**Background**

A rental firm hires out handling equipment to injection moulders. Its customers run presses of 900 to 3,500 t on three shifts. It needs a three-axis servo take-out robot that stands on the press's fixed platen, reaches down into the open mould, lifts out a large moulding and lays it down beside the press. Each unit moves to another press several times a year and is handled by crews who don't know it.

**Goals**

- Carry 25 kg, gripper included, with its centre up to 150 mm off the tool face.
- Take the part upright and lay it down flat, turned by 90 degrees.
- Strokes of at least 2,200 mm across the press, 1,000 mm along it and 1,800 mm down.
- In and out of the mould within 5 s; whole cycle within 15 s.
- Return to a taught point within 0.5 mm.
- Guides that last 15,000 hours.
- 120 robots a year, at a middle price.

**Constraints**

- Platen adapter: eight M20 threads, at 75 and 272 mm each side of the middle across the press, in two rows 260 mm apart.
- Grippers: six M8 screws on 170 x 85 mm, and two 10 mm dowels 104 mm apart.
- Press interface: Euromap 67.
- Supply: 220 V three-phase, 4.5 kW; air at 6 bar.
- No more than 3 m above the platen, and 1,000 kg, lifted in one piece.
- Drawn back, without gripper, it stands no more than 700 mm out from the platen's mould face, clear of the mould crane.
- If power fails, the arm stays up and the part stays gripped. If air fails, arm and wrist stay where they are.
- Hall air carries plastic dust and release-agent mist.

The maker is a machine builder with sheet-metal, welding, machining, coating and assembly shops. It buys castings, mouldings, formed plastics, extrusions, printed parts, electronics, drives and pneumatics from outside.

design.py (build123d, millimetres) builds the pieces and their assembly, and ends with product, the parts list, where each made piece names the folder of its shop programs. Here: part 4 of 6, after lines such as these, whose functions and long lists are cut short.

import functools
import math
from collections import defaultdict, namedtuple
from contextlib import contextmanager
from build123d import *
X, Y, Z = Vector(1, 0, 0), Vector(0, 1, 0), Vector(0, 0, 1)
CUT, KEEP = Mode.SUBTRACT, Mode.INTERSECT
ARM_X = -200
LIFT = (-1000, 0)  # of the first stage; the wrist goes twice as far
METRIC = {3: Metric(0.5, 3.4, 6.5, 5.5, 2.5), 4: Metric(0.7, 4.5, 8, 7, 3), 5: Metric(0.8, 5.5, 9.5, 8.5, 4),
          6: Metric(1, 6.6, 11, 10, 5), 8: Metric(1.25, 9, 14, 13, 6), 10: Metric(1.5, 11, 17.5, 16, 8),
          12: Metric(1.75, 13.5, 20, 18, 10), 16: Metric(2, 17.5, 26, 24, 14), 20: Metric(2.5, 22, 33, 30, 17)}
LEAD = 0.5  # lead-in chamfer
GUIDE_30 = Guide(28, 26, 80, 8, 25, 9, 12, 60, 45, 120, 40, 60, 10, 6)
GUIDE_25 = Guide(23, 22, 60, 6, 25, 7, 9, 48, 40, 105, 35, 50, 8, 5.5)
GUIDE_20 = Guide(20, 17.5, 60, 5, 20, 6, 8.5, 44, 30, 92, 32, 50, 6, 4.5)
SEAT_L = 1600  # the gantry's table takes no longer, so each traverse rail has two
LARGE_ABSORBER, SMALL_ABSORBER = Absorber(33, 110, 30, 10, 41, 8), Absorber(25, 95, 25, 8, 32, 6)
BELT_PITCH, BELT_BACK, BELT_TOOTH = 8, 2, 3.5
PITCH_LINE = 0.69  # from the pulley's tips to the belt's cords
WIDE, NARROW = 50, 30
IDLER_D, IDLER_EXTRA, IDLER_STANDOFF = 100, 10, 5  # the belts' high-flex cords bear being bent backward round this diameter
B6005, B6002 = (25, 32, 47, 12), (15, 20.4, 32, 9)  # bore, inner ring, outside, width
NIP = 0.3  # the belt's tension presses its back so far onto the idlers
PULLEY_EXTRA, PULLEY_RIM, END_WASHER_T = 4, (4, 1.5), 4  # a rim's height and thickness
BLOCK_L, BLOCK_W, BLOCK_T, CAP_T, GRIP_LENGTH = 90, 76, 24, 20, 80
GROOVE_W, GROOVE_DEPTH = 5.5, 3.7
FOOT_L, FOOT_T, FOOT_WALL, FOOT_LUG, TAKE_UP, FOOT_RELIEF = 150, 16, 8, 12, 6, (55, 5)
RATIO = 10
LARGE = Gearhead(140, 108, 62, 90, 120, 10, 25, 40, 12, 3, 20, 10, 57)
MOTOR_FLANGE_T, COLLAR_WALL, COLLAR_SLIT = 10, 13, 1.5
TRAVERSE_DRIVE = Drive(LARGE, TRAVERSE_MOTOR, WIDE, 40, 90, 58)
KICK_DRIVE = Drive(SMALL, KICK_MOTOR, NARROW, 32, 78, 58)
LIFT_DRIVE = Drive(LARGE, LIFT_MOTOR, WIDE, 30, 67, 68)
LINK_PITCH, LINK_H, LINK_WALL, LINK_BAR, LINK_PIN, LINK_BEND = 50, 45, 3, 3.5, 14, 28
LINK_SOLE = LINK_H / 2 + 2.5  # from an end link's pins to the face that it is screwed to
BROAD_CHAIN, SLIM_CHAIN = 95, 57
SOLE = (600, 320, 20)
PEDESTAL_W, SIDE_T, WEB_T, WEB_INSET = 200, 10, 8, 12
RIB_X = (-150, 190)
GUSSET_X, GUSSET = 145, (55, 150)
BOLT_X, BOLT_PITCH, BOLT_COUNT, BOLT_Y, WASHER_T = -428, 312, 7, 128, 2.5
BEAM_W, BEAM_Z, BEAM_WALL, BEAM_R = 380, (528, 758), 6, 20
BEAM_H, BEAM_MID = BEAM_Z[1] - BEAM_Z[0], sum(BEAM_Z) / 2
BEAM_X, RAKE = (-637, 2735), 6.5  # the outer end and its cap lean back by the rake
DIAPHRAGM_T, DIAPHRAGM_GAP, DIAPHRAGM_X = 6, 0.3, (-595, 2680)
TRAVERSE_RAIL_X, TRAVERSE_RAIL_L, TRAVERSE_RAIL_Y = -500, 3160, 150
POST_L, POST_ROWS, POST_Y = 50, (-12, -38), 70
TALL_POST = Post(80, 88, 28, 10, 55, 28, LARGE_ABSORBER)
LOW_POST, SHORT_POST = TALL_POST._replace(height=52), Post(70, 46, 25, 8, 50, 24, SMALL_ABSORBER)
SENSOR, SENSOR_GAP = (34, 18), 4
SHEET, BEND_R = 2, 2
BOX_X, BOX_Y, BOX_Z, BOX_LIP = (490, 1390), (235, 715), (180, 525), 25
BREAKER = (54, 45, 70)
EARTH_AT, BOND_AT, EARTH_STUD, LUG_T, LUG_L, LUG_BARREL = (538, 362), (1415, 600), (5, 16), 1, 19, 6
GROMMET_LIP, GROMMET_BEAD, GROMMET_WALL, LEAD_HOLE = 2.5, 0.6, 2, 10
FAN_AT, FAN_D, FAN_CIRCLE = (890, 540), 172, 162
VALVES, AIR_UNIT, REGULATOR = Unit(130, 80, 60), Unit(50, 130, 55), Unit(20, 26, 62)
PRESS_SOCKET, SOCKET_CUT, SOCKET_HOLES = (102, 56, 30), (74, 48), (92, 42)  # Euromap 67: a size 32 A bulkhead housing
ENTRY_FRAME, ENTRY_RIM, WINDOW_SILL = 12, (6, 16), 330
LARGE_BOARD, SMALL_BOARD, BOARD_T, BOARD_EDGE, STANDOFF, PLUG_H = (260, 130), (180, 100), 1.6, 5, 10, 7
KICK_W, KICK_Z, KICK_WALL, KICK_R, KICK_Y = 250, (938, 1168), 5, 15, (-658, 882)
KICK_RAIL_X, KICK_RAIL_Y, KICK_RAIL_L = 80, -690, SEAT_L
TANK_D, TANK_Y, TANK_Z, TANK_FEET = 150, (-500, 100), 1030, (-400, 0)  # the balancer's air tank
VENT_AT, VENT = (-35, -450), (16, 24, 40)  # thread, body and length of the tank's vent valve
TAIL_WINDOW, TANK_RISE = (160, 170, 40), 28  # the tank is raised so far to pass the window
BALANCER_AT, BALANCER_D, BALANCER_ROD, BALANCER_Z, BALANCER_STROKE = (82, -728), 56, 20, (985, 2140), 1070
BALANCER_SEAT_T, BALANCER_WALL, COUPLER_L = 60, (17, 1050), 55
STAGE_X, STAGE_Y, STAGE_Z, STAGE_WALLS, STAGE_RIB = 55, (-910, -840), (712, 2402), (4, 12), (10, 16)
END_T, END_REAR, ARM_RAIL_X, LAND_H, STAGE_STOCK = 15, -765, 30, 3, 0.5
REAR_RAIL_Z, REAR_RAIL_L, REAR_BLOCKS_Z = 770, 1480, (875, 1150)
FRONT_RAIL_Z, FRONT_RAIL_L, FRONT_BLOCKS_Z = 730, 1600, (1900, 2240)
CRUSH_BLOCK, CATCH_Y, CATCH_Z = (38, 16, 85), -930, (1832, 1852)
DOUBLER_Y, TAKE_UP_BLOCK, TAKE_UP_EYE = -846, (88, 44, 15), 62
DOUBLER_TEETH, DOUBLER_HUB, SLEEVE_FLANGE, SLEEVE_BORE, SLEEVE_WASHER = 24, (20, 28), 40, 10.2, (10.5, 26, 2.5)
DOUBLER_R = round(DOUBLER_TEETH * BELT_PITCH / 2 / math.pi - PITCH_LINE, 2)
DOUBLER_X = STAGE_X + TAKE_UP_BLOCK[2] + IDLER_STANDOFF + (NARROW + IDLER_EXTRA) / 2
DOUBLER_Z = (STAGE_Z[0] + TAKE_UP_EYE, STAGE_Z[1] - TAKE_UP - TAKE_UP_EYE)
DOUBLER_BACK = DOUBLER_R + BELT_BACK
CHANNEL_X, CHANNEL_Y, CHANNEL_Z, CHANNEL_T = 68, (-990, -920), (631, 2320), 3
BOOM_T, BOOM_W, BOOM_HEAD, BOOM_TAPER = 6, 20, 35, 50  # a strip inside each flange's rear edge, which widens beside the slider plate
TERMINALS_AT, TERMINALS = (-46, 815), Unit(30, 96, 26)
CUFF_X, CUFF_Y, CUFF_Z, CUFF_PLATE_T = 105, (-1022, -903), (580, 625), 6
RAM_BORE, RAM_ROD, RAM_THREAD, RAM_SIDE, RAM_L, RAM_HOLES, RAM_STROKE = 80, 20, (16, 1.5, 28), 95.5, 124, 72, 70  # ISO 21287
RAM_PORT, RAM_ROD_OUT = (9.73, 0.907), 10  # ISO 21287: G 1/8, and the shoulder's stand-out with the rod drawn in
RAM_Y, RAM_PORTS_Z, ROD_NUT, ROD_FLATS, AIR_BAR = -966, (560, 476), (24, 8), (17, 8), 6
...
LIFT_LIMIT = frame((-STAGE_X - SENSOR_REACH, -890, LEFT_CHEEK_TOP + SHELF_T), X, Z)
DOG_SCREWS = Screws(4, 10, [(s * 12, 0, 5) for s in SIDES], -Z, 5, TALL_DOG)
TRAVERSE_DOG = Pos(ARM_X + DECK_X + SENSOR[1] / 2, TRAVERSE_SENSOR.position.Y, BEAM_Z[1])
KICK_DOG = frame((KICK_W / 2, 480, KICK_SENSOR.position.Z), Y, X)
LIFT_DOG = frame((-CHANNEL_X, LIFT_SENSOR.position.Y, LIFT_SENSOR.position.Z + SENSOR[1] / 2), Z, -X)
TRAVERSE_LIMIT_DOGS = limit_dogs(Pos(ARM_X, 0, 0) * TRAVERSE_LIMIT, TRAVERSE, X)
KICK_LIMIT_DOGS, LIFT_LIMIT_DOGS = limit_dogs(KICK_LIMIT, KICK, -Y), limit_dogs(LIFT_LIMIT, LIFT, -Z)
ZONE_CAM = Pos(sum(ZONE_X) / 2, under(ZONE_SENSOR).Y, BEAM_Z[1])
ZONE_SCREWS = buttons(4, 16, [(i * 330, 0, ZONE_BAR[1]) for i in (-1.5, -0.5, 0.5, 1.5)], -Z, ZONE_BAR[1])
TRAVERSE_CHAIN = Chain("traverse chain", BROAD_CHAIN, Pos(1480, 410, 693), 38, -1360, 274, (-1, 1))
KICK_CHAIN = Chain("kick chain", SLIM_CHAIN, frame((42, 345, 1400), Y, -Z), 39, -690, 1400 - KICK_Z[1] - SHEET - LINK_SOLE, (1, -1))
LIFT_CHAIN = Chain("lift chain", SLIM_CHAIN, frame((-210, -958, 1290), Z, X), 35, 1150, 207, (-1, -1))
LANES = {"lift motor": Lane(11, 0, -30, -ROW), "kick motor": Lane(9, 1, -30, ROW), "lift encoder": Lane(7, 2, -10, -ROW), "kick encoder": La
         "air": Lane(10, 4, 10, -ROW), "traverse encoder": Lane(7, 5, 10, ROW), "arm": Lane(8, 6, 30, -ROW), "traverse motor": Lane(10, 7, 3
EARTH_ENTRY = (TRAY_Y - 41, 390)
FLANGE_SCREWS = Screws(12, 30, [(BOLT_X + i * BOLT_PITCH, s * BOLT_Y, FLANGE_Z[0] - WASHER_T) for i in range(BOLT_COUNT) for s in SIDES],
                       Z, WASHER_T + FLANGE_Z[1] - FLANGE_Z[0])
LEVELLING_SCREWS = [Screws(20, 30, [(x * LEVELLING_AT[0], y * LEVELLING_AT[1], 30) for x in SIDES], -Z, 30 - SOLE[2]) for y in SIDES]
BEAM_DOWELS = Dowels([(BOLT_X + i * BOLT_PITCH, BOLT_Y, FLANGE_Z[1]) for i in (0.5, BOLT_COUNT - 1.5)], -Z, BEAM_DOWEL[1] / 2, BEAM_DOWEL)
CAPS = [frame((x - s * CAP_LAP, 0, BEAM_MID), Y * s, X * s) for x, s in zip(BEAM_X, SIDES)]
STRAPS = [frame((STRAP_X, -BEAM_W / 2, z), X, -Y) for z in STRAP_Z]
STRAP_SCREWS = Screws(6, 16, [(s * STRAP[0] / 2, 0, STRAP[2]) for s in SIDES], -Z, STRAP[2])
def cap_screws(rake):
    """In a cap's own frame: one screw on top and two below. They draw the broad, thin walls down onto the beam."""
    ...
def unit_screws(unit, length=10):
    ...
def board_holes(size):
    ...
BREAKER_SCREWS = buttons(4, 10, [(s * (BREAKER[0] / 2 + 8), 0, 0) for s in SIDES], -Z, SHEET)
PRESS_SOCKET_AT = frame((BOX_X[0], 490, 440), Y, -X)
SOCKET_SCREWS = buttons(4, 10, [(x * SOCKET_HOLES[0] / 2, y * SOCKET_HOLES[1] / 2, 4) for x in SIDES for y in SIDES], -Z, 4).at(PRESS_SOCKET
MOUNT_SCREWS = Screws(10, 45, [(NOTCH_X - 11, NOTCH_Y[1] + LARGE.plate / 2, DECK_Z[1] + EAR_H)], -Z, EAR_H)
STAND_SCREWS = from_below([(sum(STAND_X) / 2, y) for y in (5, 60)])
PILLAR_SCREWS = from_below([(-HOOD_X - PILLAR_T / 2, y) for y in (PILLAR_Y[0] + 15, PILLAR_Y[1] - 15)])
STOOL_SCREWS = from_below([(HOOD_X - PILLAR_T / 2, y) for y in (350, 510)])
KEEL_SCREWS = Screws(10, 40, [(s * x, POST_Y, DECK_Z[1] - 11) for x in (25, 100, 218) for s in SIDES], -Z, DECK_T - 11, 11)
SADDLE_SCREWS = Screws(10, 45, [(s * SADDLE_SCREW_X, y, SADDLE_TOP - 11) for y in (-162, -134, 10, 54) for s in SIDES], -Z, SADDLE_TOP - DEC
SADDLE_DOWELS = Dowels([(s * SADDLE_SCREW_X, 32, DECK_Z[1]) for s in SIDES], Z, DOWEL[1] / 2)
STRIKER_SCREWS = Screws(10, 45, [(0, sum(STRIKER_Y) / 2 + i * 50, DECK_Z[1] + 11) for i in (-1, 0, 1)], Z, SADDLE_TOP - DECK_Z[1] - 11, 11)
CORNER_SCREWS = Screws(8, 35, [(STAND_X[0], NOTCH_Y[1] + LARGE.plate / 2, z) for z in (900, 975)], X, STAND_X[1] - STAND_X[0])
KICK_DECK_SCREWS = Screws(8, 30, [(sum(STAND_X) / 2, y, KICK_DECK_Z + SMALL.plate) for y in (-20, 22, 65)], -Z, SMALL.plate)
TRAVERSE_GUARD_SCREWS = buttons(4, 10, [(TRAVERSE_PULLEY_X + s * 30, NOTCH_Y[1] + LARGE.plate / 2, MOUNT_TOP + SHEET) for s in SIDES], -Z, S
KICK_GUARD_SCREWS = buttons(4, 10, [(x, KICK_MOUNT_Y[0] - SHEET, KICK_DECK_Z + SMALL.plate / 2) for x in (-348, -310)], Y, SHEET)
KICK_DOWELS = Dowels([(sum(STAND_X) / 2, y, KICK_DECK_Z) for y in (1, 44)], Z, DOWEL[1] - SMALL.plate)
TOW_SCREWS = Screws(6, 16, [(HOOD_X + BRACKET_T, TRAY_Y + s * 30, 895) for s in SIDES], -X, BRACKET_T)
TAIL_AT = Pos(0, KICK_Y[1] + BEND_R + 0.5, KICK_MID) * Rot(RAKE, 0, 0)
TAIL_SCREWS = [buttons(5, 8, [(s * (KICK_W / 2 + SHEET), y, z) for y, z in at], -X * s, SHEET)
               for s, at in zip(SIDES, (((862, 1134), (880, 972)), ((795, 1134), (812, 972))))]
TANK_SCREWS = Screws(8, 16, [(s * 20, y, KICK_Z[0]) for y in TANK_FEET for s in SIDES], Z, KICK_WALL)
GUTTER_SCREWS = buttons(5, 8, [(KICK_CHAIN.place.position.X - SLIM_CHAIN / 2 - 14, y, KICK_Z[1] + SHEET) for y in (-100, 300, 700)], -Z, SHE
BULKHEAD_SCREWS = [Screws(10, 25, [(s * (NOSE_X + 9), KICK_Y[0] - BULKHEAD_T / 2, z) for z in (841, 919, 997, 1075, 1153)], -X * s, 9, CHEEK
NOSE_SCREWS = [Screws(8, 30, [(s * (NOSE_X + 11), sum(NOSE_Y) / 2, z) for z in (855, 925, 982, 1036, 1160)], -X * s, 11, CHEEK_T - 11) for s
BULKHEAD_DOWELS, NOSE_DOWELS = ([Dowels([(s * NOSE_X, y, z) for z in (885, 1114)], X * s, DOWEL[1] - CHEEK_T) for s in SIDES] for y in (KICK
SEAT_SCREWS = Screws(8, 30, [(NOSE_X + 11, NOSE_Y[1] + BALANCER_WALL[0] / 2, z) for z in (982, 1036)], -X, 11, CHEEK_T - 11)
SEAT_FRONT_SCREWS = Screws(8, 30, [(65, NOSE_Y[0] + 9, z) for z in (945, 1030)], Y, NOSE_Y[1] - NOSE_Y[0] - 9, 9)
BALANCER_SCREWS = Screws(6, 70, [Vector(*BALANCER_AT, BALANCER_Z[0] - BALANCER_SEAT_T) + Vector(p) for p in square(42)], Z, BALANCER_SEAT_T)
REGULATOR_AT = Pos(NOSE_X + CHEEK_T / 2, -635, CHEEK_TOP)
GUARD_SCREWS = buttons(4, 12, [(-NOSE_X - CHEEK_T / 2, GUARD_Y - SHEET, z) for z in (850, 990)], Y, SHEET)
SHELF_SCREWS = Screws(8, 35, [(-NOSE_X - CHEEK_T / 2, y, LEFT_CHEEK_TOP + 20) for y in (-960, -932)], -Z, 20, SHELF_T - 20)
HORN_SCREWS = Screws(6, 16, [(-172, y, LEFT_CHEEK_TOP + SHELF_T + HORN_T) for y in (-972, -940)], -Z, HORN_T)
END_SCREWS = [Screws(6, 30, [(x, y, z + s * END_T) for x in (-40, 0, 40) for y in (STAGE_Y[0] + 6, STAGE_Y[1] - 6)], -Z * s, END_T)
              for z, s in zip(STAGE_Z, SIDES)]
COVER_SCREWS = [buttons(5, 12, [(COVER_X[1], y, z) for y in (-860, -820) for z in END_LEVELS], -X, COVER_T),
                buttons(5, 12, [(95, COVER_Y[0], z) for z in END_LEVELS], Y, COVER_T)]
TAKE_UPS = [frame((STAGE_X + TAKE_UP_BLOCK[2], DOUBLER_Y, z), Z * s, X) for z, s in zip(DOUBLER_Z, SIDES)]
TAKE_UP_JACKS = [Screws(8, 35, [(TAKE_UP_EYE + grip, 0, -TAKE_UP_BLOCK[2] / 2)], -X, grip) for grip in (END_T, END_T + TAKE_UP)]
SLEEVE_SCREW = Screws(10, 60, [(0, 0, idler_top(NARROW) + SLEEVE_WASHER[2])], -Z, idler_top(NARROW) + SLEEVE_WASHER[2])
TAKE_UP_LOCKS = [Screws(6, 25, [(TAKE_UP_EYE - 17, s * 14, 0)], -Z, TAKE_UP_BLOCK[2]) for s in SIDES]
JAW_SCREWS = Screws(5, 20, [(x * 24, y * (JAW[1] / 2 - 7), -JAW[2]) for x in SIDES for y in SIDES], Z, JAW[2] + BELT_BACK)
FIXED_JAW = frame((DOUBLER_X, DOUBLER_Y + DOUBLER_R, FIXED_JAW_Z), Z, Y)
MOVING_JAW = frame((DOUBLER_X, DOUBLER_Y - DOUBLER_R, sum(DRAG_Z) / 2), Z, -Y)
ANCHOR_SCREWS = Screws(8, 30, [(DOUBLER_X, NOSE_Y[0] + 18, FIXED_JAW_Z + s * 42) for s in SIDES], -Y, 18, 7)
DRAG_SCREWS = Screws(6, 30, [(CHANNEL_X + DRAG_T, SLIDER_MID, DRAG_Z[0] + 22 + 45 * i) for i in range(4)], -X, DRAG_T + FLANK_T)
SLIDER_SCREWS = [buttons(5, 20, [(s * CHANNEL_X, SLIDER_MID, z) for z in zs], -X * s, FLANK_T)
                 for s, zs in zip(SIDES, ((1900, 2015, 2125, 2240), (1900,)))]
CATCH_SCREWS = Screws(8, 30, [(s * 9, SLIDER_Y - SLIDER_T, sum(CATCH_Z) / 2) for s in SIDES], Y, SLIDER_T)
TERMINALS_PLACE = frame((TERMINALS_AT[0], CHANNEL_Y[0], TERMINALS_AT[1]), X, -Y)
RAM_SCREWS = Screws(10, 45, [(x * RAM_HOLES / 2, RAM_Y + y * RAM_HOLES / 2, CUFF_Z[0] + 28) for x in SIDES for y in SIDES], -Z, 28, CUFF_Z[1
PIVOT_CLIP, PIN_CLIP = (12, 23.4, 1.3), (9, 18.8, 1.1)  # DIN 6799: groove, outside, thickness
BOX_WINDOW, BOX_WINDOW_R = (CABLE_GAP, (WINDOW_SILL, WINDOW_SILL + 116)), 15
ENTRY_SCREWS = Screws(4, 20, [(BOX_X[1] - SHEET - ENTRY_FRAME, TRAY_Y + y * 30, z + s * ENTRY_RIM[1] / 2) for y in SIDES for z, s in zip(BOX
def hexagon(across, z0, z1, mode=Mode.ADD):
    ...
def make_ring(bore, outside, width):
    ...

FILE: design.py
def toothed_rim(teeth, span, rim_t):
    """A wheel with round HTD 8M grooves between two rims."""
    tip, (low, high) = teeth * BELT_PITCH / 2 / math.pi - PITCH_LINE, span
    with BuildSketch(Plane.XY.offset(low)) as section:
        Circle(tip)
        with PolarLocations(tip - GROOVE_DEPTH + GROOVE_W / 2, teeth):
            Circle(GROOVE_W / 2, mode=CUT)
    extrude(section.sketch, high - low)
    rods([(0, 0, low), (0, 0, high - rim_t)], Z, 2 * (tip + PULLEY_RIM[0]), rim_t)


def bush_cone(drive):
    """The outside of a taper bush, 4 degrees a side."""
    low, top, r = pulley_span(drive)[0], recess_floor(drive), drive.gearhead.bush / 2
    return [(r - (top - low) * math.tan(math.radians(4)), low), (r, top)]


def make_pulley(drive):
    (low, high), r = pulley_span(drive), drive.gearhead.bush / 2
    with BuildPart() as piece:
        toothed_rim(drive.teeth, (low, high), PULLEY_RIM[1])
        turned([(0, low), *bush_cone(drive), (r, high), (0, high)], CUT)
    return piece.part


def make_taper_bush(drive):
    """Split, so that it closes on the shaft as it is drawn into its pulley; its two grub screws are left out"""
    gear, low, top = drive.gearhead, pulley_span(drive)[0], recess_floor(drive)
    bore = (gear.shaft - 0.02) / 2
    with BuildPart() as piece:
        turned([(bore, low + LEAD), (bore + LEAD, low), *bush_cone(drive), (bore, top)])
        bar((0, bore + gear.key_rise + 0.3), gear.key / 2, (low, top), CUT)
        bar((-gear.bush, 0), COLLAR_SLIT / 2, (low, top), CUT)
    return piece.part


def make_doubling_pulley():
    with BuildPart() as piece:
        toothed_rim(DOUBLER_TEETH, (IDLER_STANDOFF, idler_top(NARROW)), IDLER_EXTRA / 2 - 1)
        holes([(0, 0, 0)], Z, DOUBLER_HUB[1] + 0.1, idler_top(NARROW))
    return piece.part


def make_open_belt(width, span):
    """The straight length of an open belt whose clamps are span apart; its teeth hang from z = 0."""
    teeth = [(x + u, v) for x in range(BELT_PITCH // 2 - GRIP_LENGTH, round(span) + GRIP_LENGTH, BELT_PITCH)
             for u, v in ((-2.6, 0), (-1.4, -BELT_TOOTH), (1.4, -BELT_TOOTH), (2.6, 0))]
    ends = (-GRIP_LENGTH, span + GRIP_LENGTH)
    with BuildPart() as piece:
        with BuildSketch(Plane.XZ):
            Polygon((ends[0], 0), *teeth, (ends[1], 0), (ends[1], BELT_BACK + NIP), (ends[0], BELT_BACK + NIP), align=None)
        extrude(amount=width / 2, both=True)
    return piece.part


def make_belt_wrap(drive):
    """The omega that an open belt makes round the pulley. It travels with the drive, so it is drawn apart from the
    straight length and without its teeth"""
    centre, pulley_r, idler_r = Vector(drive.spread, -drive.reach), tip_radius(drive), IDLER_D / 2 + BELT_BACK
    leave = math.degrees(math.atan2(centre.Y, centre.X) + math.acos((pulley_r + idler_r) / centre.length))

    def on(middle, radius, angle, side):
        at = middle + Vector(radius, 0).rotate(Axis.Z, angle)
        return side * at.X, at.Y

    with BuildPart() as piece:
        with BuildSketch(Plane.XY.offset(belt_level(drive.belt))):
            with BuildLine():
                for o in (0, BELT_BACK):
                    ThreePointArc(on(Vector(), pulley_r + o, leave, -1), (0, pulley_r + o), on(Vector(), pulley_r + o, leave, 1))
                    for s in SIDES:
                        Line(on(Vector(), pulley_r + o, leave, s), on(centre, idler_r - o, leave + 180, s))
                        ThreePointArc(*(on(centre, idler_r - o, angle, s) for angle in (leave + 180, 210, 247)))
                for s in SIDES:
                    Line(on(centre, idler_r, 247, s), on(centre, idler_r - BELT_BACK, 247, s))
            make_face()
        extrude(amount=drive.belt / 2, both=True)
    return piece.part


def make_doubling_belt():  # its teeth, which lie in the pulleys' and the jaws' grooves, aren't drawn
    with BuildPart() as piece:
        for r, mode in ((DOUBLER_BACK, Mode.ADD), (DOUBLER_R, CUT)):
            prism(X, NARROW / 2, oblong(r, (DOUBLER_Z[0] - r, DOUBLER_Z[1] + r), r), mode)
    return piece.part


def make_chain_link(width, foot=0):
    """A link with its eye at the origin and its pin one pitch on. An end link has a foot below (-1) or above (1)."""
    r, outer = LINK_H / 2, width / 2
    joint, inner = outer - LINK_WALL, outer - 2 * LINK_WALL
    with BuildPart() as piece:
        for s in SIDES:
            prism(Y, (s * joint, s * outer), [(-r, -r, r), (27, -r), (27, r), (-r, r, r)])
            prism(Y, (s * inner, s * (joint - 0.2)), [(23, -r), (LINK_PITCH + r, -r, r), (LINK_PITCH + r, r, r), (23, r)])
            bar((23, 27), (s * inner, s * outer), r)
            rods([(LINK_PITCH, s * inner, 0)], Y * s, LINK_PIN - 0.2, 2 * LINK_WALL - 0.5)
            holes([(0, s * joint, 0)], Y * s, LINK_PIN, LINK_WALL)
            if foot != -s:
                bar((12, 38), inner - 0.3, (s * (r - LINK_BAR), s * r))
                bar((23, 38), inner, (s * (r - LINK_BAR), s * r))
        if foot:
            bar((12, 38), inner - 0.3, (foot * r, foot * LINK_SOLE))
            holes([(LINK_PITCH / 2, s * (outer - 14), foot * LINK_SOLE) for s in SIDES], Z * -foot, METRIC[4].clear, LINK_SOLE)
    return piece.part


def make_absorber(absorber):
    """A hydraulic shock absorber: its threaded body ends at z = 0, and its plunger stands out."""
    d, length, stroke, button = absorber[:4]
    with BuildPart() as piece:
        turned([(0, -length), (d / 2 - 1, -length), (d / 2, 1 - length), (d / 2, 0), (0.15 * d, 0), (0.15 * d, stroke), (0.42 * d, stroke),
                (0.42 * d, stroke + button, 2), (0, stroke + button)])
    return piece.part


def make_crush_block():
    width, depth, height = CRUSH_BLOCK
    with BuildPart() as piece:
        bar(width / 2, (CATCH_Y + 0.5, CATCH_Y + 0.5 + depth), (STAGE_Z[0], STAGE_Z[0] + height))
    return piece.part


def make_home_switch():
    with BuildPart() as piece:
        prism(X, (-SENSOR[0], 0), oblong(SENSOR[1] / 2, (0, SENSOR[1]), 1))
        SENSOR_SCREWS.clear()
    return piece.part


BALANCER_PORT = Vector(BALANCER_D / 2 + 12, 0, BALANCER_Z[0] + 50)
TANK_PORT_WAY, TANK_PORT_L, TANK_NECK = (Y - X).normalized(), BALANCER_D / 2 + 16, 20


def make_balancer_barrel():
    (low, high), r = BALANCER_Z, BALANCER_D / 2
    with BuildPart() as piece:
        turned([(0, low - 8), (14.9, low - 8), (14.9, low), (r, low), (r, low + 45), (r - 1.5, low + 47), (r - 1.5, high - 27), (r, high - 25), (r, high - 2), (r - 2, high), (0, high)])
        rods([(0, 0, low + 30)], X, 14, BALANCER_PORT.X + 6)
        rods([(BALANCER_PORT.X, 0, low + 30)], Z, 11, 20)
        rods([(0, 0, low + 30)], TANK_PORT_WAY, 18, TANK_PORT_L)
        rods([(0, 0, high - 14)], X, 14, r + 26)  # the breather of the upper chamber
        holes([(0, 0, low - 8)], Z, BALANCER_ROD + 0.1, high - low - 20)
        holes(square(42, low), Z, 6, 13)
    return piece.part


def make_air_tank():
    (front, rear), r = TANK_Y, TANK_D / 2
    with BuildPart() as piece:
        rods([(0, front, TANK_Z)], Y, TANK_D, rear - front)
        fillet(piece.edges().filter_by(GeomType.CIRCLE), 40)
        rods([(0, front, TANK_Z)], -Y, 22, TANK_NECK)
        rods([(0, rear, TANK_Z)], Y, 16, 40)  # safety valve
        for y in TANK_FEET:
            bar(32, (y - 12, y + 12), (KICK_Z[0] + KICK_WALL, TANK_Z - r + 15))
        holes(TANK_SCREWS.heads, Z, TANK_SCREWS.d, 13, KICK_WALL)
        rods([(*VENT_AT, KICK_Z[0] + KICK_WALL)], Z, VENT[1] + 4, 40)  # a dip tube leads from this boss to the lowest point
        holes([(*VENT_AT, KICK_Z[0] + KICK_WALL)], Z, VENT[0], 14)
    return piece.part


def make_vent_valve():
    """Hangs under the kick beam, with its lever along the beam; it drains the tank and lets the balancer down."""
    d, body, length = VENT
    with BuildPart() as piece:
        rods([(0, 0, 0)], Z, d, KICK_WALL + 12)
        rods([(0, 0, 0)], -Z, body, length)
        bar(body / 2 - 6, (-60, 0), (-length / 2 - 2, -length / 2 + 2))
        holes([(0, 0, -length)], Z, 8, length + KICK_WALL + 12)
    return piece.part


ROD_THREAD = END_T + 17


def make_balancer_rod():
    """Its stroke reaches past the lift's shock absorbers at both ends."""
    end, top = STAGE_Z[0] + COUPLER_L, BALANCER_Z[1] - 28 - (BALANCER_STROKE + LIFT[0]) / 2
    with BuildPart() as piece:
        rods([(0, 0, end)], Z, BALANCER_ROD, top - end)
        rods([(0, 0, end)], -Z, 12, 16)
    return piece.part


def make_rod_coupler():
    """A floating joint, whose ball lets the rod line up with its barrel; the ball isn't drawn"""
    with BuildPart() as piece:
        hexagon(27, 0, 10)
        rods([(0, 0, 10)], Z, 32, COUPLER_L - 30)
        hexagon(19, COUPLER_L - 20, COUPLER_L)
        rods([(0, 0, 0)], -Z, 12, ROD_THREAD)
        holes([(0, 0, COUPLER_L)], -Z, 12, 20)
    return piece.part


def make_regulator():
    """A regulator under its digital gauge and pressure switch, with a port before and behind."""
    with BuildPart() as piece:
        prism(Z, (0, 3), oblong(REGULATOR.width / 2, REGULATOR.height / 2 + 12, 3))
        rods([(0, 0, 3)], Z, 16, 22)
        prism(X, 20, oblong(13, (22, REGULATOR.depth), 2))
        prism(X, (6, 24), oblong(26, (24, REGULATOR.depth + 4), 3))
        rods([(0, -34, 50)], Y, 10, 68)
        unit_screws(REGULATOR).clear()
    return piece.part


def make_flip_barrel():
    """A compact cylinder with end cushions, and two reed switches in the groove between its ports."""
    top, half = CUFF_Z[0], RAM_SIDE / 2
    with BuildPart() as piece:
        prism(Z, (top - RAM_L, top), oblong(half, (RAM_Y - half, RAM_Y + half), 6))
        bar((-half - 1, -half), (RAM_Y - 3, RAM_Y + 3), (RAM_PORTS_Z[1] + 12, RAM_PORTS_Z[0] - 12))
        holes([(0, RAM_Y, top - RAM_L)], Z, RAM_ROD + 0.1, RAM_L - 10)
        holes([(h.X, h.Y, top) for h in RAM_SCREWS.heads], -Z, RAM_SCREWS.d, 20)
        holes([(-half, RAM_Y, z) for z in RAM_PORTS_Z], X, RAM_PORT[0], 9)
    return piece.part


ROD_SHOULDER = CUFF_Z[0] - RAM_L - RAM_ROD_OUT - FLIP_STROKE


def make_flip_rod():
    across, length = ROD_FLATS
    with BuildPart() as piece:
        rods([(0, RAM_Y, ROD_SHOULDER)], Z, RAM_ROD, CUFF_Z[0] - 12 - RAM_STROKE - ROD_SHOULDER)
        rods([(0, RAM_Y, ROD_SHOULDER)], -Z, RAM_THREAD[0], RAM_THREAD[2])
        for s in SIDES:
            bar((s * across / 2, s * RAM_ROD), (RAM_Y - RAM_ROD, RAM_Y + RAM_ROD), (ROD_SHOULDER, ROD_SHOULDER + length), CUT)
    return piece.part


def make_flow_valve():
    """A flow valve with a pilot-operated check valve, on a long neck: its tube socket lies along x, and its pilot socket stands on top."""
    with BuildPart() as piece:
        rods([(0, 0, -7)], Z, RAM_PORT[0], 7)
        hexagon(14, 0, 20)
        rods([(0, 0, 20)], Z, 20, 28)
        rods([(0, 0, 48)], Z, 9, 12)
        rods([(0, 0, 34)], X, 14, 26)
        rods([(18, 0, 34)], Z, 9, 16)
    return piece.part


def make_outlet():
    """A bulkhead union: its body stands on z = 0 and its thread goes through the bracket."""
    with BuildPart() as piece:
        hexagon(17, 0, 9)
        rods([(0, 0, 9)], Z, 13, 12)
        rods([(0, 0, 0)], -Z, 14, 22)
        holes([(0, 0, -22)], Z, 6, 30)
    return piece.part


def make_stop_screw():
    """A bolt with a hardened hexagon head, whose face lies on z = 0; a spanner sets it through the wrist's window."""
    with BuildPart() as piece:
        hexagon(13, -STOP_HEAD, 0)
        rods([(0, 0, -STOP_HEAD)], -Z, 8, STOP_SCREW_L)
    return piece.part


SOCKET_H = 8


def make_unit(unit, ribs=0):
    """A cased unit on a base with two lugs: sockets or ports stand on its face, and ribs run down its left side."""
    w, h = unit.width / 2, unit.height / 2
    with BuildPart() as piece:
        prism(Z, (0, 3), oblong(min(w, 15), h + 12, 3))
        prism(Z, (0, unit.depth - SOCKET_H), oblong(w, h, 2))
        bar(w - 5, h - 5, (0, unit.depth))
        for i in range(ribs):
            bar((-w, 6 - w), h, (10 + 10 * i, 16 + 10 * i), CUT)
        unit_screws(unit).clear()
    return piece.part


def make_air_unit():
    """Its shut-off valve stands below, with an eye for a padlock in the knob."""
    with BuildPart() as piece:
        add(make_unit(AIR_UNIT))
        rods([(0, -40, AIR_UNIT.depth)], Z, 30, 10)
        bar(15, (-43, -37), (AIR_UNIT.depth, AIR_UNIT.depth + 24))
        holes([(0, -43, AIR_UNIT.depth + 17)], Y, 7, 6)
        rods([(0, 2, AIR_UNIT.depth)], Z, 36, 12)  # gauge
    return piece.part


def make_press_socket():
    (length, width, height), (cut_l, cut_w) = PRESS_SOCKET, SOCKET_CUT
    with BuildPart() as piece:
        prism(Z, (0, 4), oblong(length / 2, width / 2, 5))
        prism(Z, (4, height), oblong(cut_l / 2 + 4, width / 2, 5))
        prism(Z, (-height / 2, 0), oblong(cut_l / 2 - 1, cut_w / 2 - 1, 3))
        prism(Z, (height - 10, height), oblong(cut_l / 2, cut_w / 2, 3), CUT)
        SOCKET_SCREWS.at(PRESS_SOCKET_AT.inverse()).clear()
    return piece.part


def make_entry_frame():
    """Shuts the box's window; a split rubber insert grips and seals each line."""
    inside = BOX_X[1] - SHEET
    with BuildPart() as piece:
        prism(X, (inside - ENTRY_FRAME, inside), oblong(*((low - rim, high + rim) for (low, high), rim in zip(BOX_WINDOW, ENTRY_RIM)), 5))
        for lane in LANES.values():
            holes([(inside, *lane.entry)], -X, lane.d, ENTRY_FRAME)
        holes([(inside, *EARTH_ENTRY)], -X, 4, ENTRY_FRAME)
        ENTRY_SCREWS.clear()
    return piece.part


def make_terminal_strip():
    with BuildPart() as piece:
        add(make_unit(TERMINALS))
        holes([(s * 6, y, TERMINALS.depth) for s in SIDES for y in range(-35, 36, 10)], -Z, 6, 5)
    return piece.part


def make_fan():
    with BuildPart() as piece:
        add(make_ring(FAN_D - 26, FAN_D, 38))
        rods([(0, 0, 0)], Z, 60, 38)
        for i in range(7):
            with Locations(Rot(0, 0, 360 * i / 7) * Pos(50, 0, 19) * Rot(40, 0, 0)):
                Box(48, 34, 2)
        holes(square(FAN_CIRCLE), Z, 4, 14)
    return piece.part


def make_fan_guard():
    with BuildPart() as piece:
        for d in range(32, FAN_D - 20, 18):
            add(make_ring(d - 4, d, 3))
        add(make_ring(FAN_D - 22, FAN_D + 4, 3))
        with Locations(Rot(0, 0, 45) * Pos(0, 0, 1.5), Rot(0, 0, -45) * Pos(0, 0, 1.5)):
            Box(FAN_D - 10, 3, 3)
        holes(square(FAN_CIRCLE), Z, METRIC[4].clear, 3)
    return piece.part


def make_panel_part(thread_d, head_d, head_h, behind):
    """A button, socket or gland whose head stands on z = 0 and whose thread goes through the panel."""
    with BuildPart() as piece:
        turned([(0, -behind), (thread_d / 2, -behind), (thread_d / 2, 0), (head_d / 2, 0), (head_d / 2, 0.4 * head_h), (head_d / 2 - 3, 0.45 * head_h),
                (head_d / 2 - 3, head_h, 3), (0, head_h)])
    return piece.part


def make_grommet(width, height, radius):
    """Lines an opening of that size in a sheet: its lip lies on z = 0, and its bead snaps through."""
    with BuildPart() as piece:
        for span, more, mode in (((0, GROMMET_WALL), GROMMET_LIP, Mode.ADD), ((-SHEET, 0), 0, Mode.ADD), ((-SHEET - GROMMET_WALL, -SHEET), GROMMET_BEAD, Mode.ADD),
                                 ((-SHEET - GROMMET_WALL, GROMMET_WALL), -GROMMET_WALL, CUT)):
            prism(Z, span, oblong(width / 2 + more, height / 2 + more, radius + more), mode)
    return piece.part


def make_earth_lug():
    with BuildPart() as piece:
        prism(Z, (0, LUG_T), [(-5, -5, 5), (4, -5), (9, -2), (LUG_L, -2), (LUG_L, 2), (9, 2), (4, 5), (-5, 5, 5)])
        rods([(10, 0, LUG_BARREL / 2 + 0.2)], X, LUG_BARREL, LUG_L - 10)
        holes([(0, 0, 0)], Z, EARTH_STUD[0] + 0.3, LUG_T)
    return piece.part


def make_breaker():
    w, h, depth = BREAKER[0] / 2, BREAKER[1] / 2, BREAKER[2]
    with BuildPart() as piece:
        bar(w, h, (-SHEET, 8))
        bar(w, h + 18, (-depth, -SHEET))
        bar(w + 14, 8, (-SHEET - 8, -SHEET))
        bar(w - 5, (-14, -6), (8, 18))
        BREAKER_SCREWS.tap(8)
    return piece.part


# ================================================================================================ Order of assembly

ARM = Pos(ARM_X, 0, 0)
HERE = Location()
places, bodies, joins, joints, couples, loops, steps = defaultdict(list), defaultdict(list), [], [], [], [], [[]]
screw_sizes = {}


def datum(body):
    return HERE if body == "frame" or body.startswith(TRAVERSE_CHAIN.name) else ARM


def copy_of(piece, body, place=HERE):
    places[piece].append(datum(body) * place)
    bodies[body].append(f"{piece}-{len(places[piece])}")
    return bodies[body][-1]


def put(names, come, travel=150, then=None):
    """then: a second move, for what has to go round a corner on its way out."""
    way = {"path": [[round(v, 3) for v in move] for move in (come * travel, then)]} if then else {"from": [round(v, 4) for v in come], "travel": travel}
    steps[-1].append({"put": list(names), **way})


def fit(piece, body, place=HERE, come=Z, travel=150, then=None):
    name = copy_of(piece, body, place)
    put([name], come, travel, then)
    return name


def standing(at, up):
    return Plane(at, z_dir=up).location


def screw(body, *sets, at=(HERE,), deep=0, then=None):
    for screws in (s.at(place) for place in at for s in sets):
        piece = f"{screws.kind} M{screws.d}x{screws.length}"
        screw_sizes[piece] = (screws.kind, screws.d, screws.length)
        put([copy_of(piece, body, standing(head, -screws.way)) for head in screws.heads], -screws.way, screws.length + screws.sunk + 5 + deep, then)


def join(how, name, *others):
    joins.extend([name, other, how] for other in others)


@contextmanager
def aside(name, come, travel, then=None):
    """What is fitted inside is built on the bench, and then goes on as one."""
    steps.append([])
    yield
    built = steps.pop()
    steps[-1].append({"group": name, "steps": built})
    put([f"@{name}"], come, travel, then)


def joint(name, kind, on, moves, at, axis, **more):
    joints.append({"name": name, "type": kind, "on": on, "moves": moves, "at": list(point(datum(on), *at)), "axis": [round(v, 6) for v in axis], **more})


def fit_dowels(body, dowels, seat):
    names = [copy_of(f"Dowel {dowels.d}x{dowels.length}", body, standing(at - dowels.way * dowels.depth, dowels.way)) for at in dowels.points]
    put(names, dowels.way, dowels.length + 5)
    join("press", seat, *names)


def fit_rails(piece, guide, length, body, rails, draw=0):
    """draw: how far a rail's start reaches under another piece."""
    for rail in rails:
        fit(piece, body, rail, *((heading(rail, X), draw, heading(rail, Z) * 150) if draw else (heading(rail, Z),)))
        screw(body, rail_screws(guide, length), at=[rail])


def fit_blocks(piece, screws, body, blocks):
    for block in blocks:
        fit(piece, body, block, heading(block, -Z))
    screw(body, screws, at=blocks)


def fit_sheet(piece, body, thickness, sets, place=HERE, come=Z, travel=150):
    """A sheet piece, with clinch nuts for these sets of screws pressed into its far face beforehand."""
    with aside(f"{piece.lower()} with nuts {len(places[piece]) + 1}", come, travel):
        sheet = fit(piece, body, place)
        for screws in (s.at(place) for s in sets):
            nuts = [copy_of(f"Clinch nut M{screws.d}", body, standing(head + screws.way * (screws.grip + thickness), screws.way)) for head in screws.heads]
            put(nuts, screws.way, 15)
            join("press", sheet, *nuts)
    return sheet


def fit_absorber(absorber, body, place, held, out=0):
    """Passes through a piece that is held thick, between two lock nuts; out: how much further it stands out."""
    size, way, nut = "Large" if absorber == LARGE_ABSORBER else "Small", heading(place, Z), f"Absorber nut M{absorber.d}"
    with aside(f"{size.lower()} absorber {len(places[f'{size} absorber']) + 1}", way, absorber.length):
        fit(f"{size} absorber", body, place * Pos(0, 0, absorber_front(absorber) + out))
        fit(nut, body, place, way, absorber.length + 20)
    fit(nut, body, place * Pos(0, 0, -held - absorber.nut_t), -way, absorber.length - held)


def fit_stop(piece, post, wall, body, place):
    with aside(f"{piece.lower()} {len(places[piece]) + 1}", heading(place, Z), 30):
        fit(piece, body, place, heading(place, Z))
        fit_absorber(post.absorber, body, place * frame((0, 0, post.axis), Y, X), POST_L)
    screw(body, post_screws(post, wall), at=[place])


def fit_switch(body, place, piece="Home switch"):
    fit(piece, body, place, heading(place, Z), 40)
    screw(body, SENSOR_SCREWS, at=[place])


def fit_dog(piece, body, place):
    fit(piece, body, place, heading(place, Z), 60)
    screw(body, DOG_SCREWS, at=[place])


def fit_idler(name, width, body, place):
    size, up, top = "Wide" if width == WIDE else "Narrow", heading(place, Z), idler_top(width)
    with aside(name, up, top + 10):
        drum = fit(f"{size} idler", name, place, up)
        for z, way in ((IDLER_STANDOFF, -up), (top - B6005[3], up)):
            if way == up:
                fit(f"{size} spacer", body, place * Pos(0, 0, IDLER_STANDOFF + B6005[3]), up, top)
            outer, inner = copy_of("Idler bearing outer", name, place * Pos(0, 0, z)), copy_of("Idler bearing inner", body, place * Pos(0, 0, z))
            put([outer, inner], way, 30)
            join("press", drum, outer)
    fit("Axle washer", body, place * Pos(0, 0, top), up, 20)
    screw(body, idler_screw(width), at=[place])
    joint(name, "hinge", body, name, place.position, up)


def fit_doubling_pulley(name, body, place):
    up, hub = heading(place, Z), place * Pos(0, 0, IDLER_STANDOFF)
    fit("Doubling axle", body, place, up, 60)
    put([copy_of("Doubling pulley", name, place), copy_of("Doubling hub", body, hub)], up, 60)
    fit("Sleeve washer", body, place * Pos(0, 0, idler_top(NARROW)), up, 20)
    screw(body, SLEEVE_SCREW, at=[place])
    joint(name, "hinge", body, name, place.position, up)


def fit_drive(axis, drive, body, place):
    """The idlers, gearhead, pulley and motor of one axis."""
    gear, name, up = drive.gearhead, axis.capitalize(), heading(place, Z)
    size, motor = "Large" if gear == LARGE else "Small", place * Pos(0, 0, motor_face(gear))
    for spot in (place * spot for spot in idler_places(drive)):
        fit("Wide axle" if drive.belt == WIDE else "Narrow axle", body, spot, up, 30)
        fit("Washer M12", body, spot * Pos(0, 0, -gear.plate - WASHER_T), -up, 20)
        screw(body, axle_screw(gear), at=[spot])
    hub, shaft = copy_of(f"{size} gearhead input", f"{axis} rotor", place), copy_of(f"{size} gearhead output", f"{axis} pulley", place)
    put([copy_of(f"{size} gearhead", body, place), copy_of(f"{size} gearhead adapter", body, place), hub, shaft], -up, 120)
    screw(body, gearhead_screws(gear), at=[place])
    for k, spot in enumerate(idler_places(drive)):
        fit_idler(f"{axis} idler {k + 1}", drive.belt, body, place * spot)
    put([copy_of(f"{name} {part}", f"{axis} pulley", place) for part in ("pulley", "bush")], up, 70)
    fit(f"{size} end washer", f"{axis} pulley", place * Pos(0, 0, recess_floor(drive)), up, 30)
    screw(f"{axis} pulley", pulley_screw(drive), at=[place])
    put([copy_of(f"{name} motor", body, motor * MOTOR_TURNS[drive]), copy_of(f"{name} rotor", f"{axis} rotor", motor)], -up, 60)
    screw(body, motor_screws(drive), at=[place])
    screw(f"{axis} rotor", collar_screw(drive), at=[place], deep=gear.d / 2)
    join("clamp", hub, f"{name} rotor-1")
    for part in ("pulley", "rotor"):
        joint(f"{axis} {part}", "hinge", body, f"{axis} {part}", place.position, up)
    couples.append({"follows": f"{axis} rotor", "drive": f"{axis} pulley", "ratio": RATIO, "between": [hub, shaft], "unit": True})


def fit_foot(body, foot, screws=FOOT_SCREWS):
    up = heading(foot, Z)
    fit("Anchor foot", body, foot, up, 80)
    screw(body, screws, at=[foot])
    fit("Belt block", body, foot * BLOCK_ON_FOOT, up, 60)
    screw(body, jack_screws(FOOT_LUG + TAKE_UP), LOCK_SCREWS, at=[foot * BLOCK_ON_FOOT])


def belt_span(grips):
    return round((grips[1].position - grips[0].position).length)


def fit_belt(axis, drive, body, grips, drive_body, place, way):
    """Threads an open belt through its drive and clamps both ends; way is how the belt moves past the drive, along the drive's x."""
    name = axis.capitalize()
    belt, wrap = copy_of(f"{name} belt", body, grips[1] * Pos(-belt_span(grips), 0, 0)), copy_of(f"{name} belt wrap", drive_body, place)
    steps[-1].append({"put": [belt, wrap], "in_place": "threaded"})
    for grip in grips:
        join("clamp", fit("Belt cap", body, grip, heading(grip, Z), 25), belt)
        screw(body, CAP_SCREWS, at=[grip])
    couples.append({"follows": f"{axis} pulley", "drive": axis, "ratio": -way * 360 / (drive.teeth * BELT_PITCH), "between": [f"{name} pulley-1", belt], "belt": wrap})
    for k in (1, 2):
        drum = next(n for n in bodies[f"{axis} idler {k}"] if "bearing" not in n)
        couples.append({"follows": f"{axis} idler {k}", "drive": axis, "between": [drum, belt], "friction": True})


def chain_bodies(chain, fixed, moving):
    return [fixed, *(f"{chain.name} {i}" for i in range(1, chain.count - 1)), moving]


CHAIN_ENDS = {TRAVERSE_CHAIN: ("frame", "carriage"), KICK_CHAIN: ("carriage", "kick beam"), LIFT_CHAIN: ("kick beam", "second stage")}


def fit_chain(chain, packing=0, deep=0, then=None):
    """deep and then: the way in of the fixed end's screws."""
    size, names, angles = "Broad" if chain.width == BROAD_CHAIN else "Slim", chain_bodies(chain, *CHAIN_ENDS[chain]), chain.pose()[0]
    feet, axis = [chain.feet[0], *[0] * (chain.count - 2), chain.feet[1]], heading(chain.place, -Y)
    into = [datum(body).inverse() * datum(names[0]) for body in names]
    kinds = {0: "link", -1: "outer end", 1: "inner end"}
    for foot, body, shift, link in zip(feet, names, into, chain.links):  # the links come snapped together, and are laid in as one chain
        steps[-1].append({"put": [copy_of(f"{size} chain {kinds[foot]}", body, shift * link)], "in_place": "threaded"})
    screw(names[0], chain.screws(0), deep=deep, then=then)
    screw(names[-1], chain.screws(-1, packing), at=[into[-1]])
    for i in range(1, chain.count - 1):
        joint(names[i], "hinge", names[i - 1], names[i], chain.links[i].position, axis, range=[round(a - angles[i], 2) for a in (-6 if i > 1 else -1, LINK_BEND + 6)], limp=True)
    loops.append({"between": names[-2:], "at": list(point(datum(names[0]), *chain.links[-1].position)), "axis": list(axis)})


def fit_unit(piece, unit, body, place):
    fit(piece, body, place, heading(place, Z), unit.depth + 20)
    screw(body, unit_screws(unit), at=[place])


def fit_standoffs(body, board, size, sheet):
    for spot in board_holes(size):
        join("press", sheet, fit("Standoff", body, board * Pos(*spot) * Pos(0, 0, -STANDOFF), heading(board, -Z), 15))


def fit_board(piece, body, board, size):
    fit(piece, body, board, heading(board, Z), 60)
    screw(body, Screws(3, 8, [(x, y, BOARD_T) for x, y, _ in board_holes(size)], -Z, BOARD_T), at=[board])

def build_frame():
    """The pedestal and the beam are MIG weldments; the beam is bolted on, and takes the rails."""
    foot = fit("Foot plate", "frame")
    rear = fit("Side plate", "frame", Pos(0, (PEDESTAL_W - SIDE_T) / 2, 0))
    inner = [fit("Pedestal rib", "frame", Pos(x, 0, 0), -Y, 300) for x in RIB_X] + [fit(n, "frame", come=-Y, travel=300) for n in ("Long web", "Short web")]
    front = fit("Side plate", "frame", Pos(0, (SIDE_T - PEDESTAL_W) / 2, 0), -Y)
    join("weld", rear, foot, *inner)
    join("weld", front, foot, *inner[2:])
    join("weld", fit("Top flange", "frame"), front, rear)
    for side, plate, turn in zip(SIDES, (front, rear), (180, 0)):
        for s in SIDES:
            join("weld", fit("Gusset", "frame", Pos(s * GUSSET_X, side * PEDESTAL_W / 2, SOLE[2]) * Rot(0, 0, turn), Y * side), foot, plate)
    screw("frame", *LEVELLING_SCREWS)
    with aside("traverse beam", Z, 300):
        tube = fit("Traverse beam", "frame")
        join("weld", tube, *(fit(piece, "frame", come=X * s, travel=200) for piece, s in zip(("Inner backing", "Outer backing"), SIDES)))
        join("weld", tube, *(fit("Diaphragm", "frame", Pos(x, 0, BEAM_MID), X * s) for x, s in zip(DIAPHRAGM_X, SIDES)),
             *(fit("Beam pad", "frame", Pos(0, s * BOLT_Y, 0), -Z) for s in SIDES),
             *(fit("Rail seat", "frame", rail * Pos(TRAVERSE_RAIL_L / 2 + start, 0, 0)) for rail in TRAVERSE_RAILS for start in (-SEAT_L, 0)))
    put([copy_of("Washer M12", "frame", Pos(head)) for head in FLANGE_SCREWS.heads], -Z, 30)
    screw("frame", FLANGE_SCREWS)
    fit_dowels("frame", BEAM_DOWELS, "Beam pad-2")
    fit_rails("Traverse rail", GUIDE_30, TRAVERSE_RAIL_L, "frame", TRAVERSE_RAILS)
    fit_dog("Tall dog", "frame", TRAVERSE_DOG)
    for place in TRAVERSE_LIMIT_DOGS:
        fit_dog("Flat dog", "frame", place)
    fit("Zone cam", "frame", ZONE_CAM)
    screw("frame", ZONE_SCREWS, at=[ZONE_CAM])
    for place in STRAPS:
        fit("Lock strap", "frame", place, -Y)
    screw("frame", STRAP_SCREWS, at=STRAPS)
    for piece, place, rake in zip(("Inner cap", "Outer cap"), CAPS, (0, RAKE)):
        fit(piece, "frame", place, heading(place, Z))
        screw("frame", *cap_screws(rake), at=[place])


def build_carriage():
    """The blocks are run onto their rails first, and the plate is screwed to them there."""
    for piece, post, stop, foot in zip(("Low post", "Tall post"), (LOW_POST, TALL_POST), TRAVERSE_STOPS, TRAVERSE_FEET):
        fit_stop(piece, post, BEAM_WALL, "frame", stop)
        fit_foot("frame", foot, BACKED_FOOT_SCREWS)
    for block in TRAVERSE_BLOCKS[::-1]:
        fit("Size 30 block", "carriage", block, -X, ARM_X + block.position.X - TRAVERSE_RAIL_X + GUIDE_30.block_length)
    with aside("carriage", Z, 150):
        deck = fit("Carriage plate", "carriage")
        with aside("keel", -Z, 60):
            fit("Keel", "carriage")
            fit_switch("carriage", TRAVERSE_LIMIT, "Limit switch")
            fit_switch("carriage", ZONE_SENSOR)
        screw("carriage", KEEL_SCREWS)
        for piece, screws in (("Drive stand", STAND_SCREWS), ("Hood stool", STOOL_SCREWS), ("Hood pillar", PILLAR_SCREWS)):
            fit(piece, "carriage")
            screw("carriage", screws)
        fit_dowels("carriage", SADDLE_DOWELS, deck)
    screw("carriage", TRAVERSE_BLOCK_SCREWS, at=TRAVERSE_BLOCKS)
    with aside("traverse drive", Z, 300):
        fit("Traverse mount", "carriage")
        fit_drive("traverse", TRAVERSE_DRIVE, "carriage", TRAVERSE_DRIVE_AT)
    screw("carriage", MOUNT_SCREWS, CORNER_SCREWS)
    fit_switch("carriage", TRAVERSE_SENSOR)
    fit("Tow arm", "carriage", come=X)
    screw("carriage", TOW_SCREWS)
    fit_belt("traverse", TRAVERSE_DRIVE, "frame", TRAVERSE_GRIPS, "carriage", TRAVERSE_DRIVE_AT, -1)
    fit("Traverse guard", "carriage")
    screw("carriage", TRAVERSE_GUARD_SCREWS)
    fit_dowels("carriage", KICK_DOWELS, "Drive stand-1")
    with aside("kick drive", Z, 150):
        fit("Kick mount", "carriage")
        fit_drive("kick", KICK_DRIVE, "carriage", KICK_DRIVE_AT)
    screw("carriage", KICK_DECK_SCREWS)


def build_kick_beam():
    """The beam gets its rails, blocks and saddle on the bench, and is lowered onto the carriage's dowels."""
    body = "kick beam"
    with aside(body, Z, 450):
        tube = fit("Kick beam", body)
        join("weld", tube, *(fit("Post backing", body, place, Y * s) for place, s in zip(KICK_STOPS, SIDES)), fit("Anchor packer", body, KICK_FEET[1], -X))
        join("weld", fit("Tail diaphragm", body, come=Y), tube, "Post backing-2")
        join("weld", tube, *(fit("Rail seat", body, rail, -Z) for rail in KICK_RAILS), fit("Bulkhead", body, come=-Y))
        fit("Air tank", body, travel=TANK_RISE, then=Y * 1500)
        screw(body, TANK_SCREWS)
        fit("Vent valve", body, Pos(*VENT_AT, KICK_Z[0]), -Z, 30)
        fit_rails("Kick rail", GUIDE_30, KICK_RAIL_L, body, KICK_RAILS, 40)
        for place in KICK_STOPS:
            fit_stop("Short post", SHORT_POST, KICK_WALL, body, place)
        for place in (KICK_DOG, *KICK_LIMIT_DOGS):
            fit_dog("Flat dog", body, place)
        for block in KICK_BLOCKS:
            fit("Size 30 block", "carriage", block, Y, KICK_RAIL_Y + KICK_RAIL_L - block.position.Y + GUIDE_30.block_length)
        with aside("saddle", -Z, 100):
            fit("Saddle", "carriage")
            fit("Striker", "carriage")
            screw("carriage", STRIKER_SCREWS)
            fit_switch("carriage", KICK_LIMIT, "Limit switch")
        screw("carriage", KICK_BLOCK_SCREWS, at=KICK_BLOCKS)
        fit("Chain gutter", body)
        screw(body, GUTTER_SCREWS)
    screw("carriage", SADDLE_SCREWS)
    fit("Tail cap", body, TAIL_AT, Y)
    screw(body, *TAIL_SCREWS)
    with aside("nose", -Y, 400):
        plate = fit("Nose plate", body)
        fit_blocks("Size 25 block", REAR_BLOCK_SCREWS, body, REAR_BLOCKS)
        fit("Belt anchor", body, come=-Y)
        screw(body, ANCHOR_SCREWS)
        for dowels in NOSE_DOWELS:
            fit_dowels(body, dowels, plate)
        with aside("lift drive", -X, 200):
            fit("Left cheek", body)
            fit_drive("lift", LIFT_DRIVE, body, LIFT_DRIVE_AT)
        with aside("right cheek", X, 150):
            fit("Right cheek", body)
            with aside("balancer", -X, 150):
                fit("Balancer seat", body)
                put([copy_of("Balancer barrel", body, Pos(*BALANCER_AT, 0)), copy_of("Balancer rod", "first stage", Pos(*BALANCER_AT, 0))], Z, 320)
                screw(body, BALANCER_SCREWS, deep=180)
                fit("Rod coupler", "first stage", Pos(*BALANCER_AT, STAGE_Z[0]), -Z, 30)
            screw(body, SEAT_SCREWS)
        screw(body, *NOSE_SCREWS, SEAT_FRONT_SCREWS)
    for dowels in BULKHEAD_DOWELS:
        fit_dowels(body, dowels, "Bulkhead-1")
    screw(body, *BULKHEAD_SCREWS)
    for foot in KICK_FEET:
        fit_foot(body, foot)
    fit_belt("kick", KICK_DRIVE, body, KICK_GRIPS, "carriage", KICK_DRIVE_AT, -1)
    fit("Kick guard", "carriage", come=-Y)
    screw("carriage", KICK_GUARD_SCREWS)
    fit("Nose shelf", body)
    screw(body, SHELF_SCREWS)
    fit("Chain horn", body)
    screw(body, HORN_SCREWS)
    fit_switch(body, LIFT_SENSOR)
    fit_switch(body, LIFT_LIMIT, "Limit switch")
    fit_unit("Regulator", REGULATOR, body, REGULATOR_AT)


def build_arm():
    first, second = "first stage", "second stage"
    with aside(first, Z, 1000):
        fit("First stage", first)
        fit_rails("Rear rail", GUIDE_25, REAR_RAIL_L, first, REAR_RAILS)
        fit_rails("Front rail", GUIDE_20, FRONT_RAIL_L, first, FRONT_RAILS)
        for place in LIFT_LIMIT_DOGS:
            fit_dog("Flat dog", first, place)
    with aside("slider", Z, 700):
        fit("Slider plate", second)
        fit_blocks("Size 20 block", FRONT_BLOCK_SCREWS, second, FRONT_BLOCKS)
        fit("Catch lug", second, come=Y)
        screw(second, CATCH_SCREWS)
    for end, (piece, s) in enumerate(zip(("Bottom plate", "Top plate"), SIDES)):
        with aside(piece.lower(), Z * s, 200):
            plate = fit(piece, first)
            fit_absorber(SMALL_ABSORBER, first, LIFT_STOPS[end], END_T, LIFT_ABSORBERS_OUT)
            if end:
                fit("Belt shim", first, LIFT_GRIPS[end], -Z)
            else:
                join("glue", plate, fit("Crush block", first))
            fit("Belt block", first, LIFT_GRIPS[end], -Z * s)
            screw(first, LIFT_JACKS[end], at=[LIFT_GRIPS[end]])
        screw(first, END_SCREWS[end])
        fit("Take-up", first, TAKE_UPS[end], X)
        screw(first, TAKE_UP_JACKS[end], TAKE_UP_LOCKS[end], at=[TAKE_UPS[end]])
        fit_doubling_pulley(f"doubling idler {end + 1}", first, TAKE_UPS[end])
    fit_belt("lift", LIFT_DRIVE, first, LIFT_GRIPS, "kick beam", LIFT_DRIVE_AT, 1)
    fit("Pulley guard", "kick beam", come=-Y)
    screw("kick beam", GUARD_SCREWS)
    # The endless belt is slipped over both toothed pulleys and runs round them, clamped by two jaws; it is listed with the first stage
    steps[-1].append({"put": [copy_of("Doubling belt", first, Pos(DOUBLER_X, DOUBLER_Y, 0))], "in_place": "threaded"})
    jaws = [fit("Belt jaw", "kick beam", FIXED_JAW, Z, 250)]
    screw("kick beam", JAW_SCREWS, at=[FIXED_JAW])
    with aside(second, -Y, 300):
        channel = fit_sheet("Second stage", second, CHANNEL_T, [DOG_SCREWS.at(LIFT_DOG), unit_screws(TERMINALS).at(TERMINALS_PLACE)])
        join("weld", channel, fit("Cuff plate", second, come=-Z), fit("Lacing", second, come=Y), fit_sheet("Chain crest", second, CHANNEL_T, [LIFT_CHAIN.screws(-1)]))
        join("weld", channel, *(fit("Boom", second, Pos(s * (CHANNEL_X - CHANNEL_T - BOOM_T / 2), 0, 0), Y) for s in SIDES))
        fit_dog("Flat dog", second, LIFT_DOG)
        fit_unit("Terminal strip", TERMINALS, second, TERMINALS_PLACE)
    screw(second, *SLIDER_SCREWS)
    fit("Drag clamp", second, come=X)
    screw(second, DRAG_SCREWS)
    jaws.append(fit("Belt jaw", second, MOVING_JAW, X))
    screw(second, JAW_SCREWS, at=[MOVING_JAW])
    # One run of the doubling belt is held at the nose, so the other goes down the first stage as fast as that stage falls.
    couples.append({"follows": "telescope", "drive": "lift", "ratio": 1, "between": jaws[::-1], "belt": "Doubling belt-1"})
    fit("Rod nut", first, standing((*BALANCER_AT, STAGE_Z[0] - END_T), -Z), -Z, 30)
    steps[-1].append({"put": [copy_of("Belt cover", first)], "path": [[0, -16, 0], [150, 0, 0]]})
    screw(first, *COVER_SCREWS)


def fit_pin(piece, sizes, body, y, z, half, come):
    _, length, size = sizes
    pin, clip = fit(piece, body, standing((half, y, z), X), X, length + 20), "Pivot clip" if size == PIVOT_CLIP else "Pin clip"
    seat = frame((half - length - size[2] - 0.025, y, z), -come, X)
    join("snap", pin, fit(clip, body, seat, come, 30))
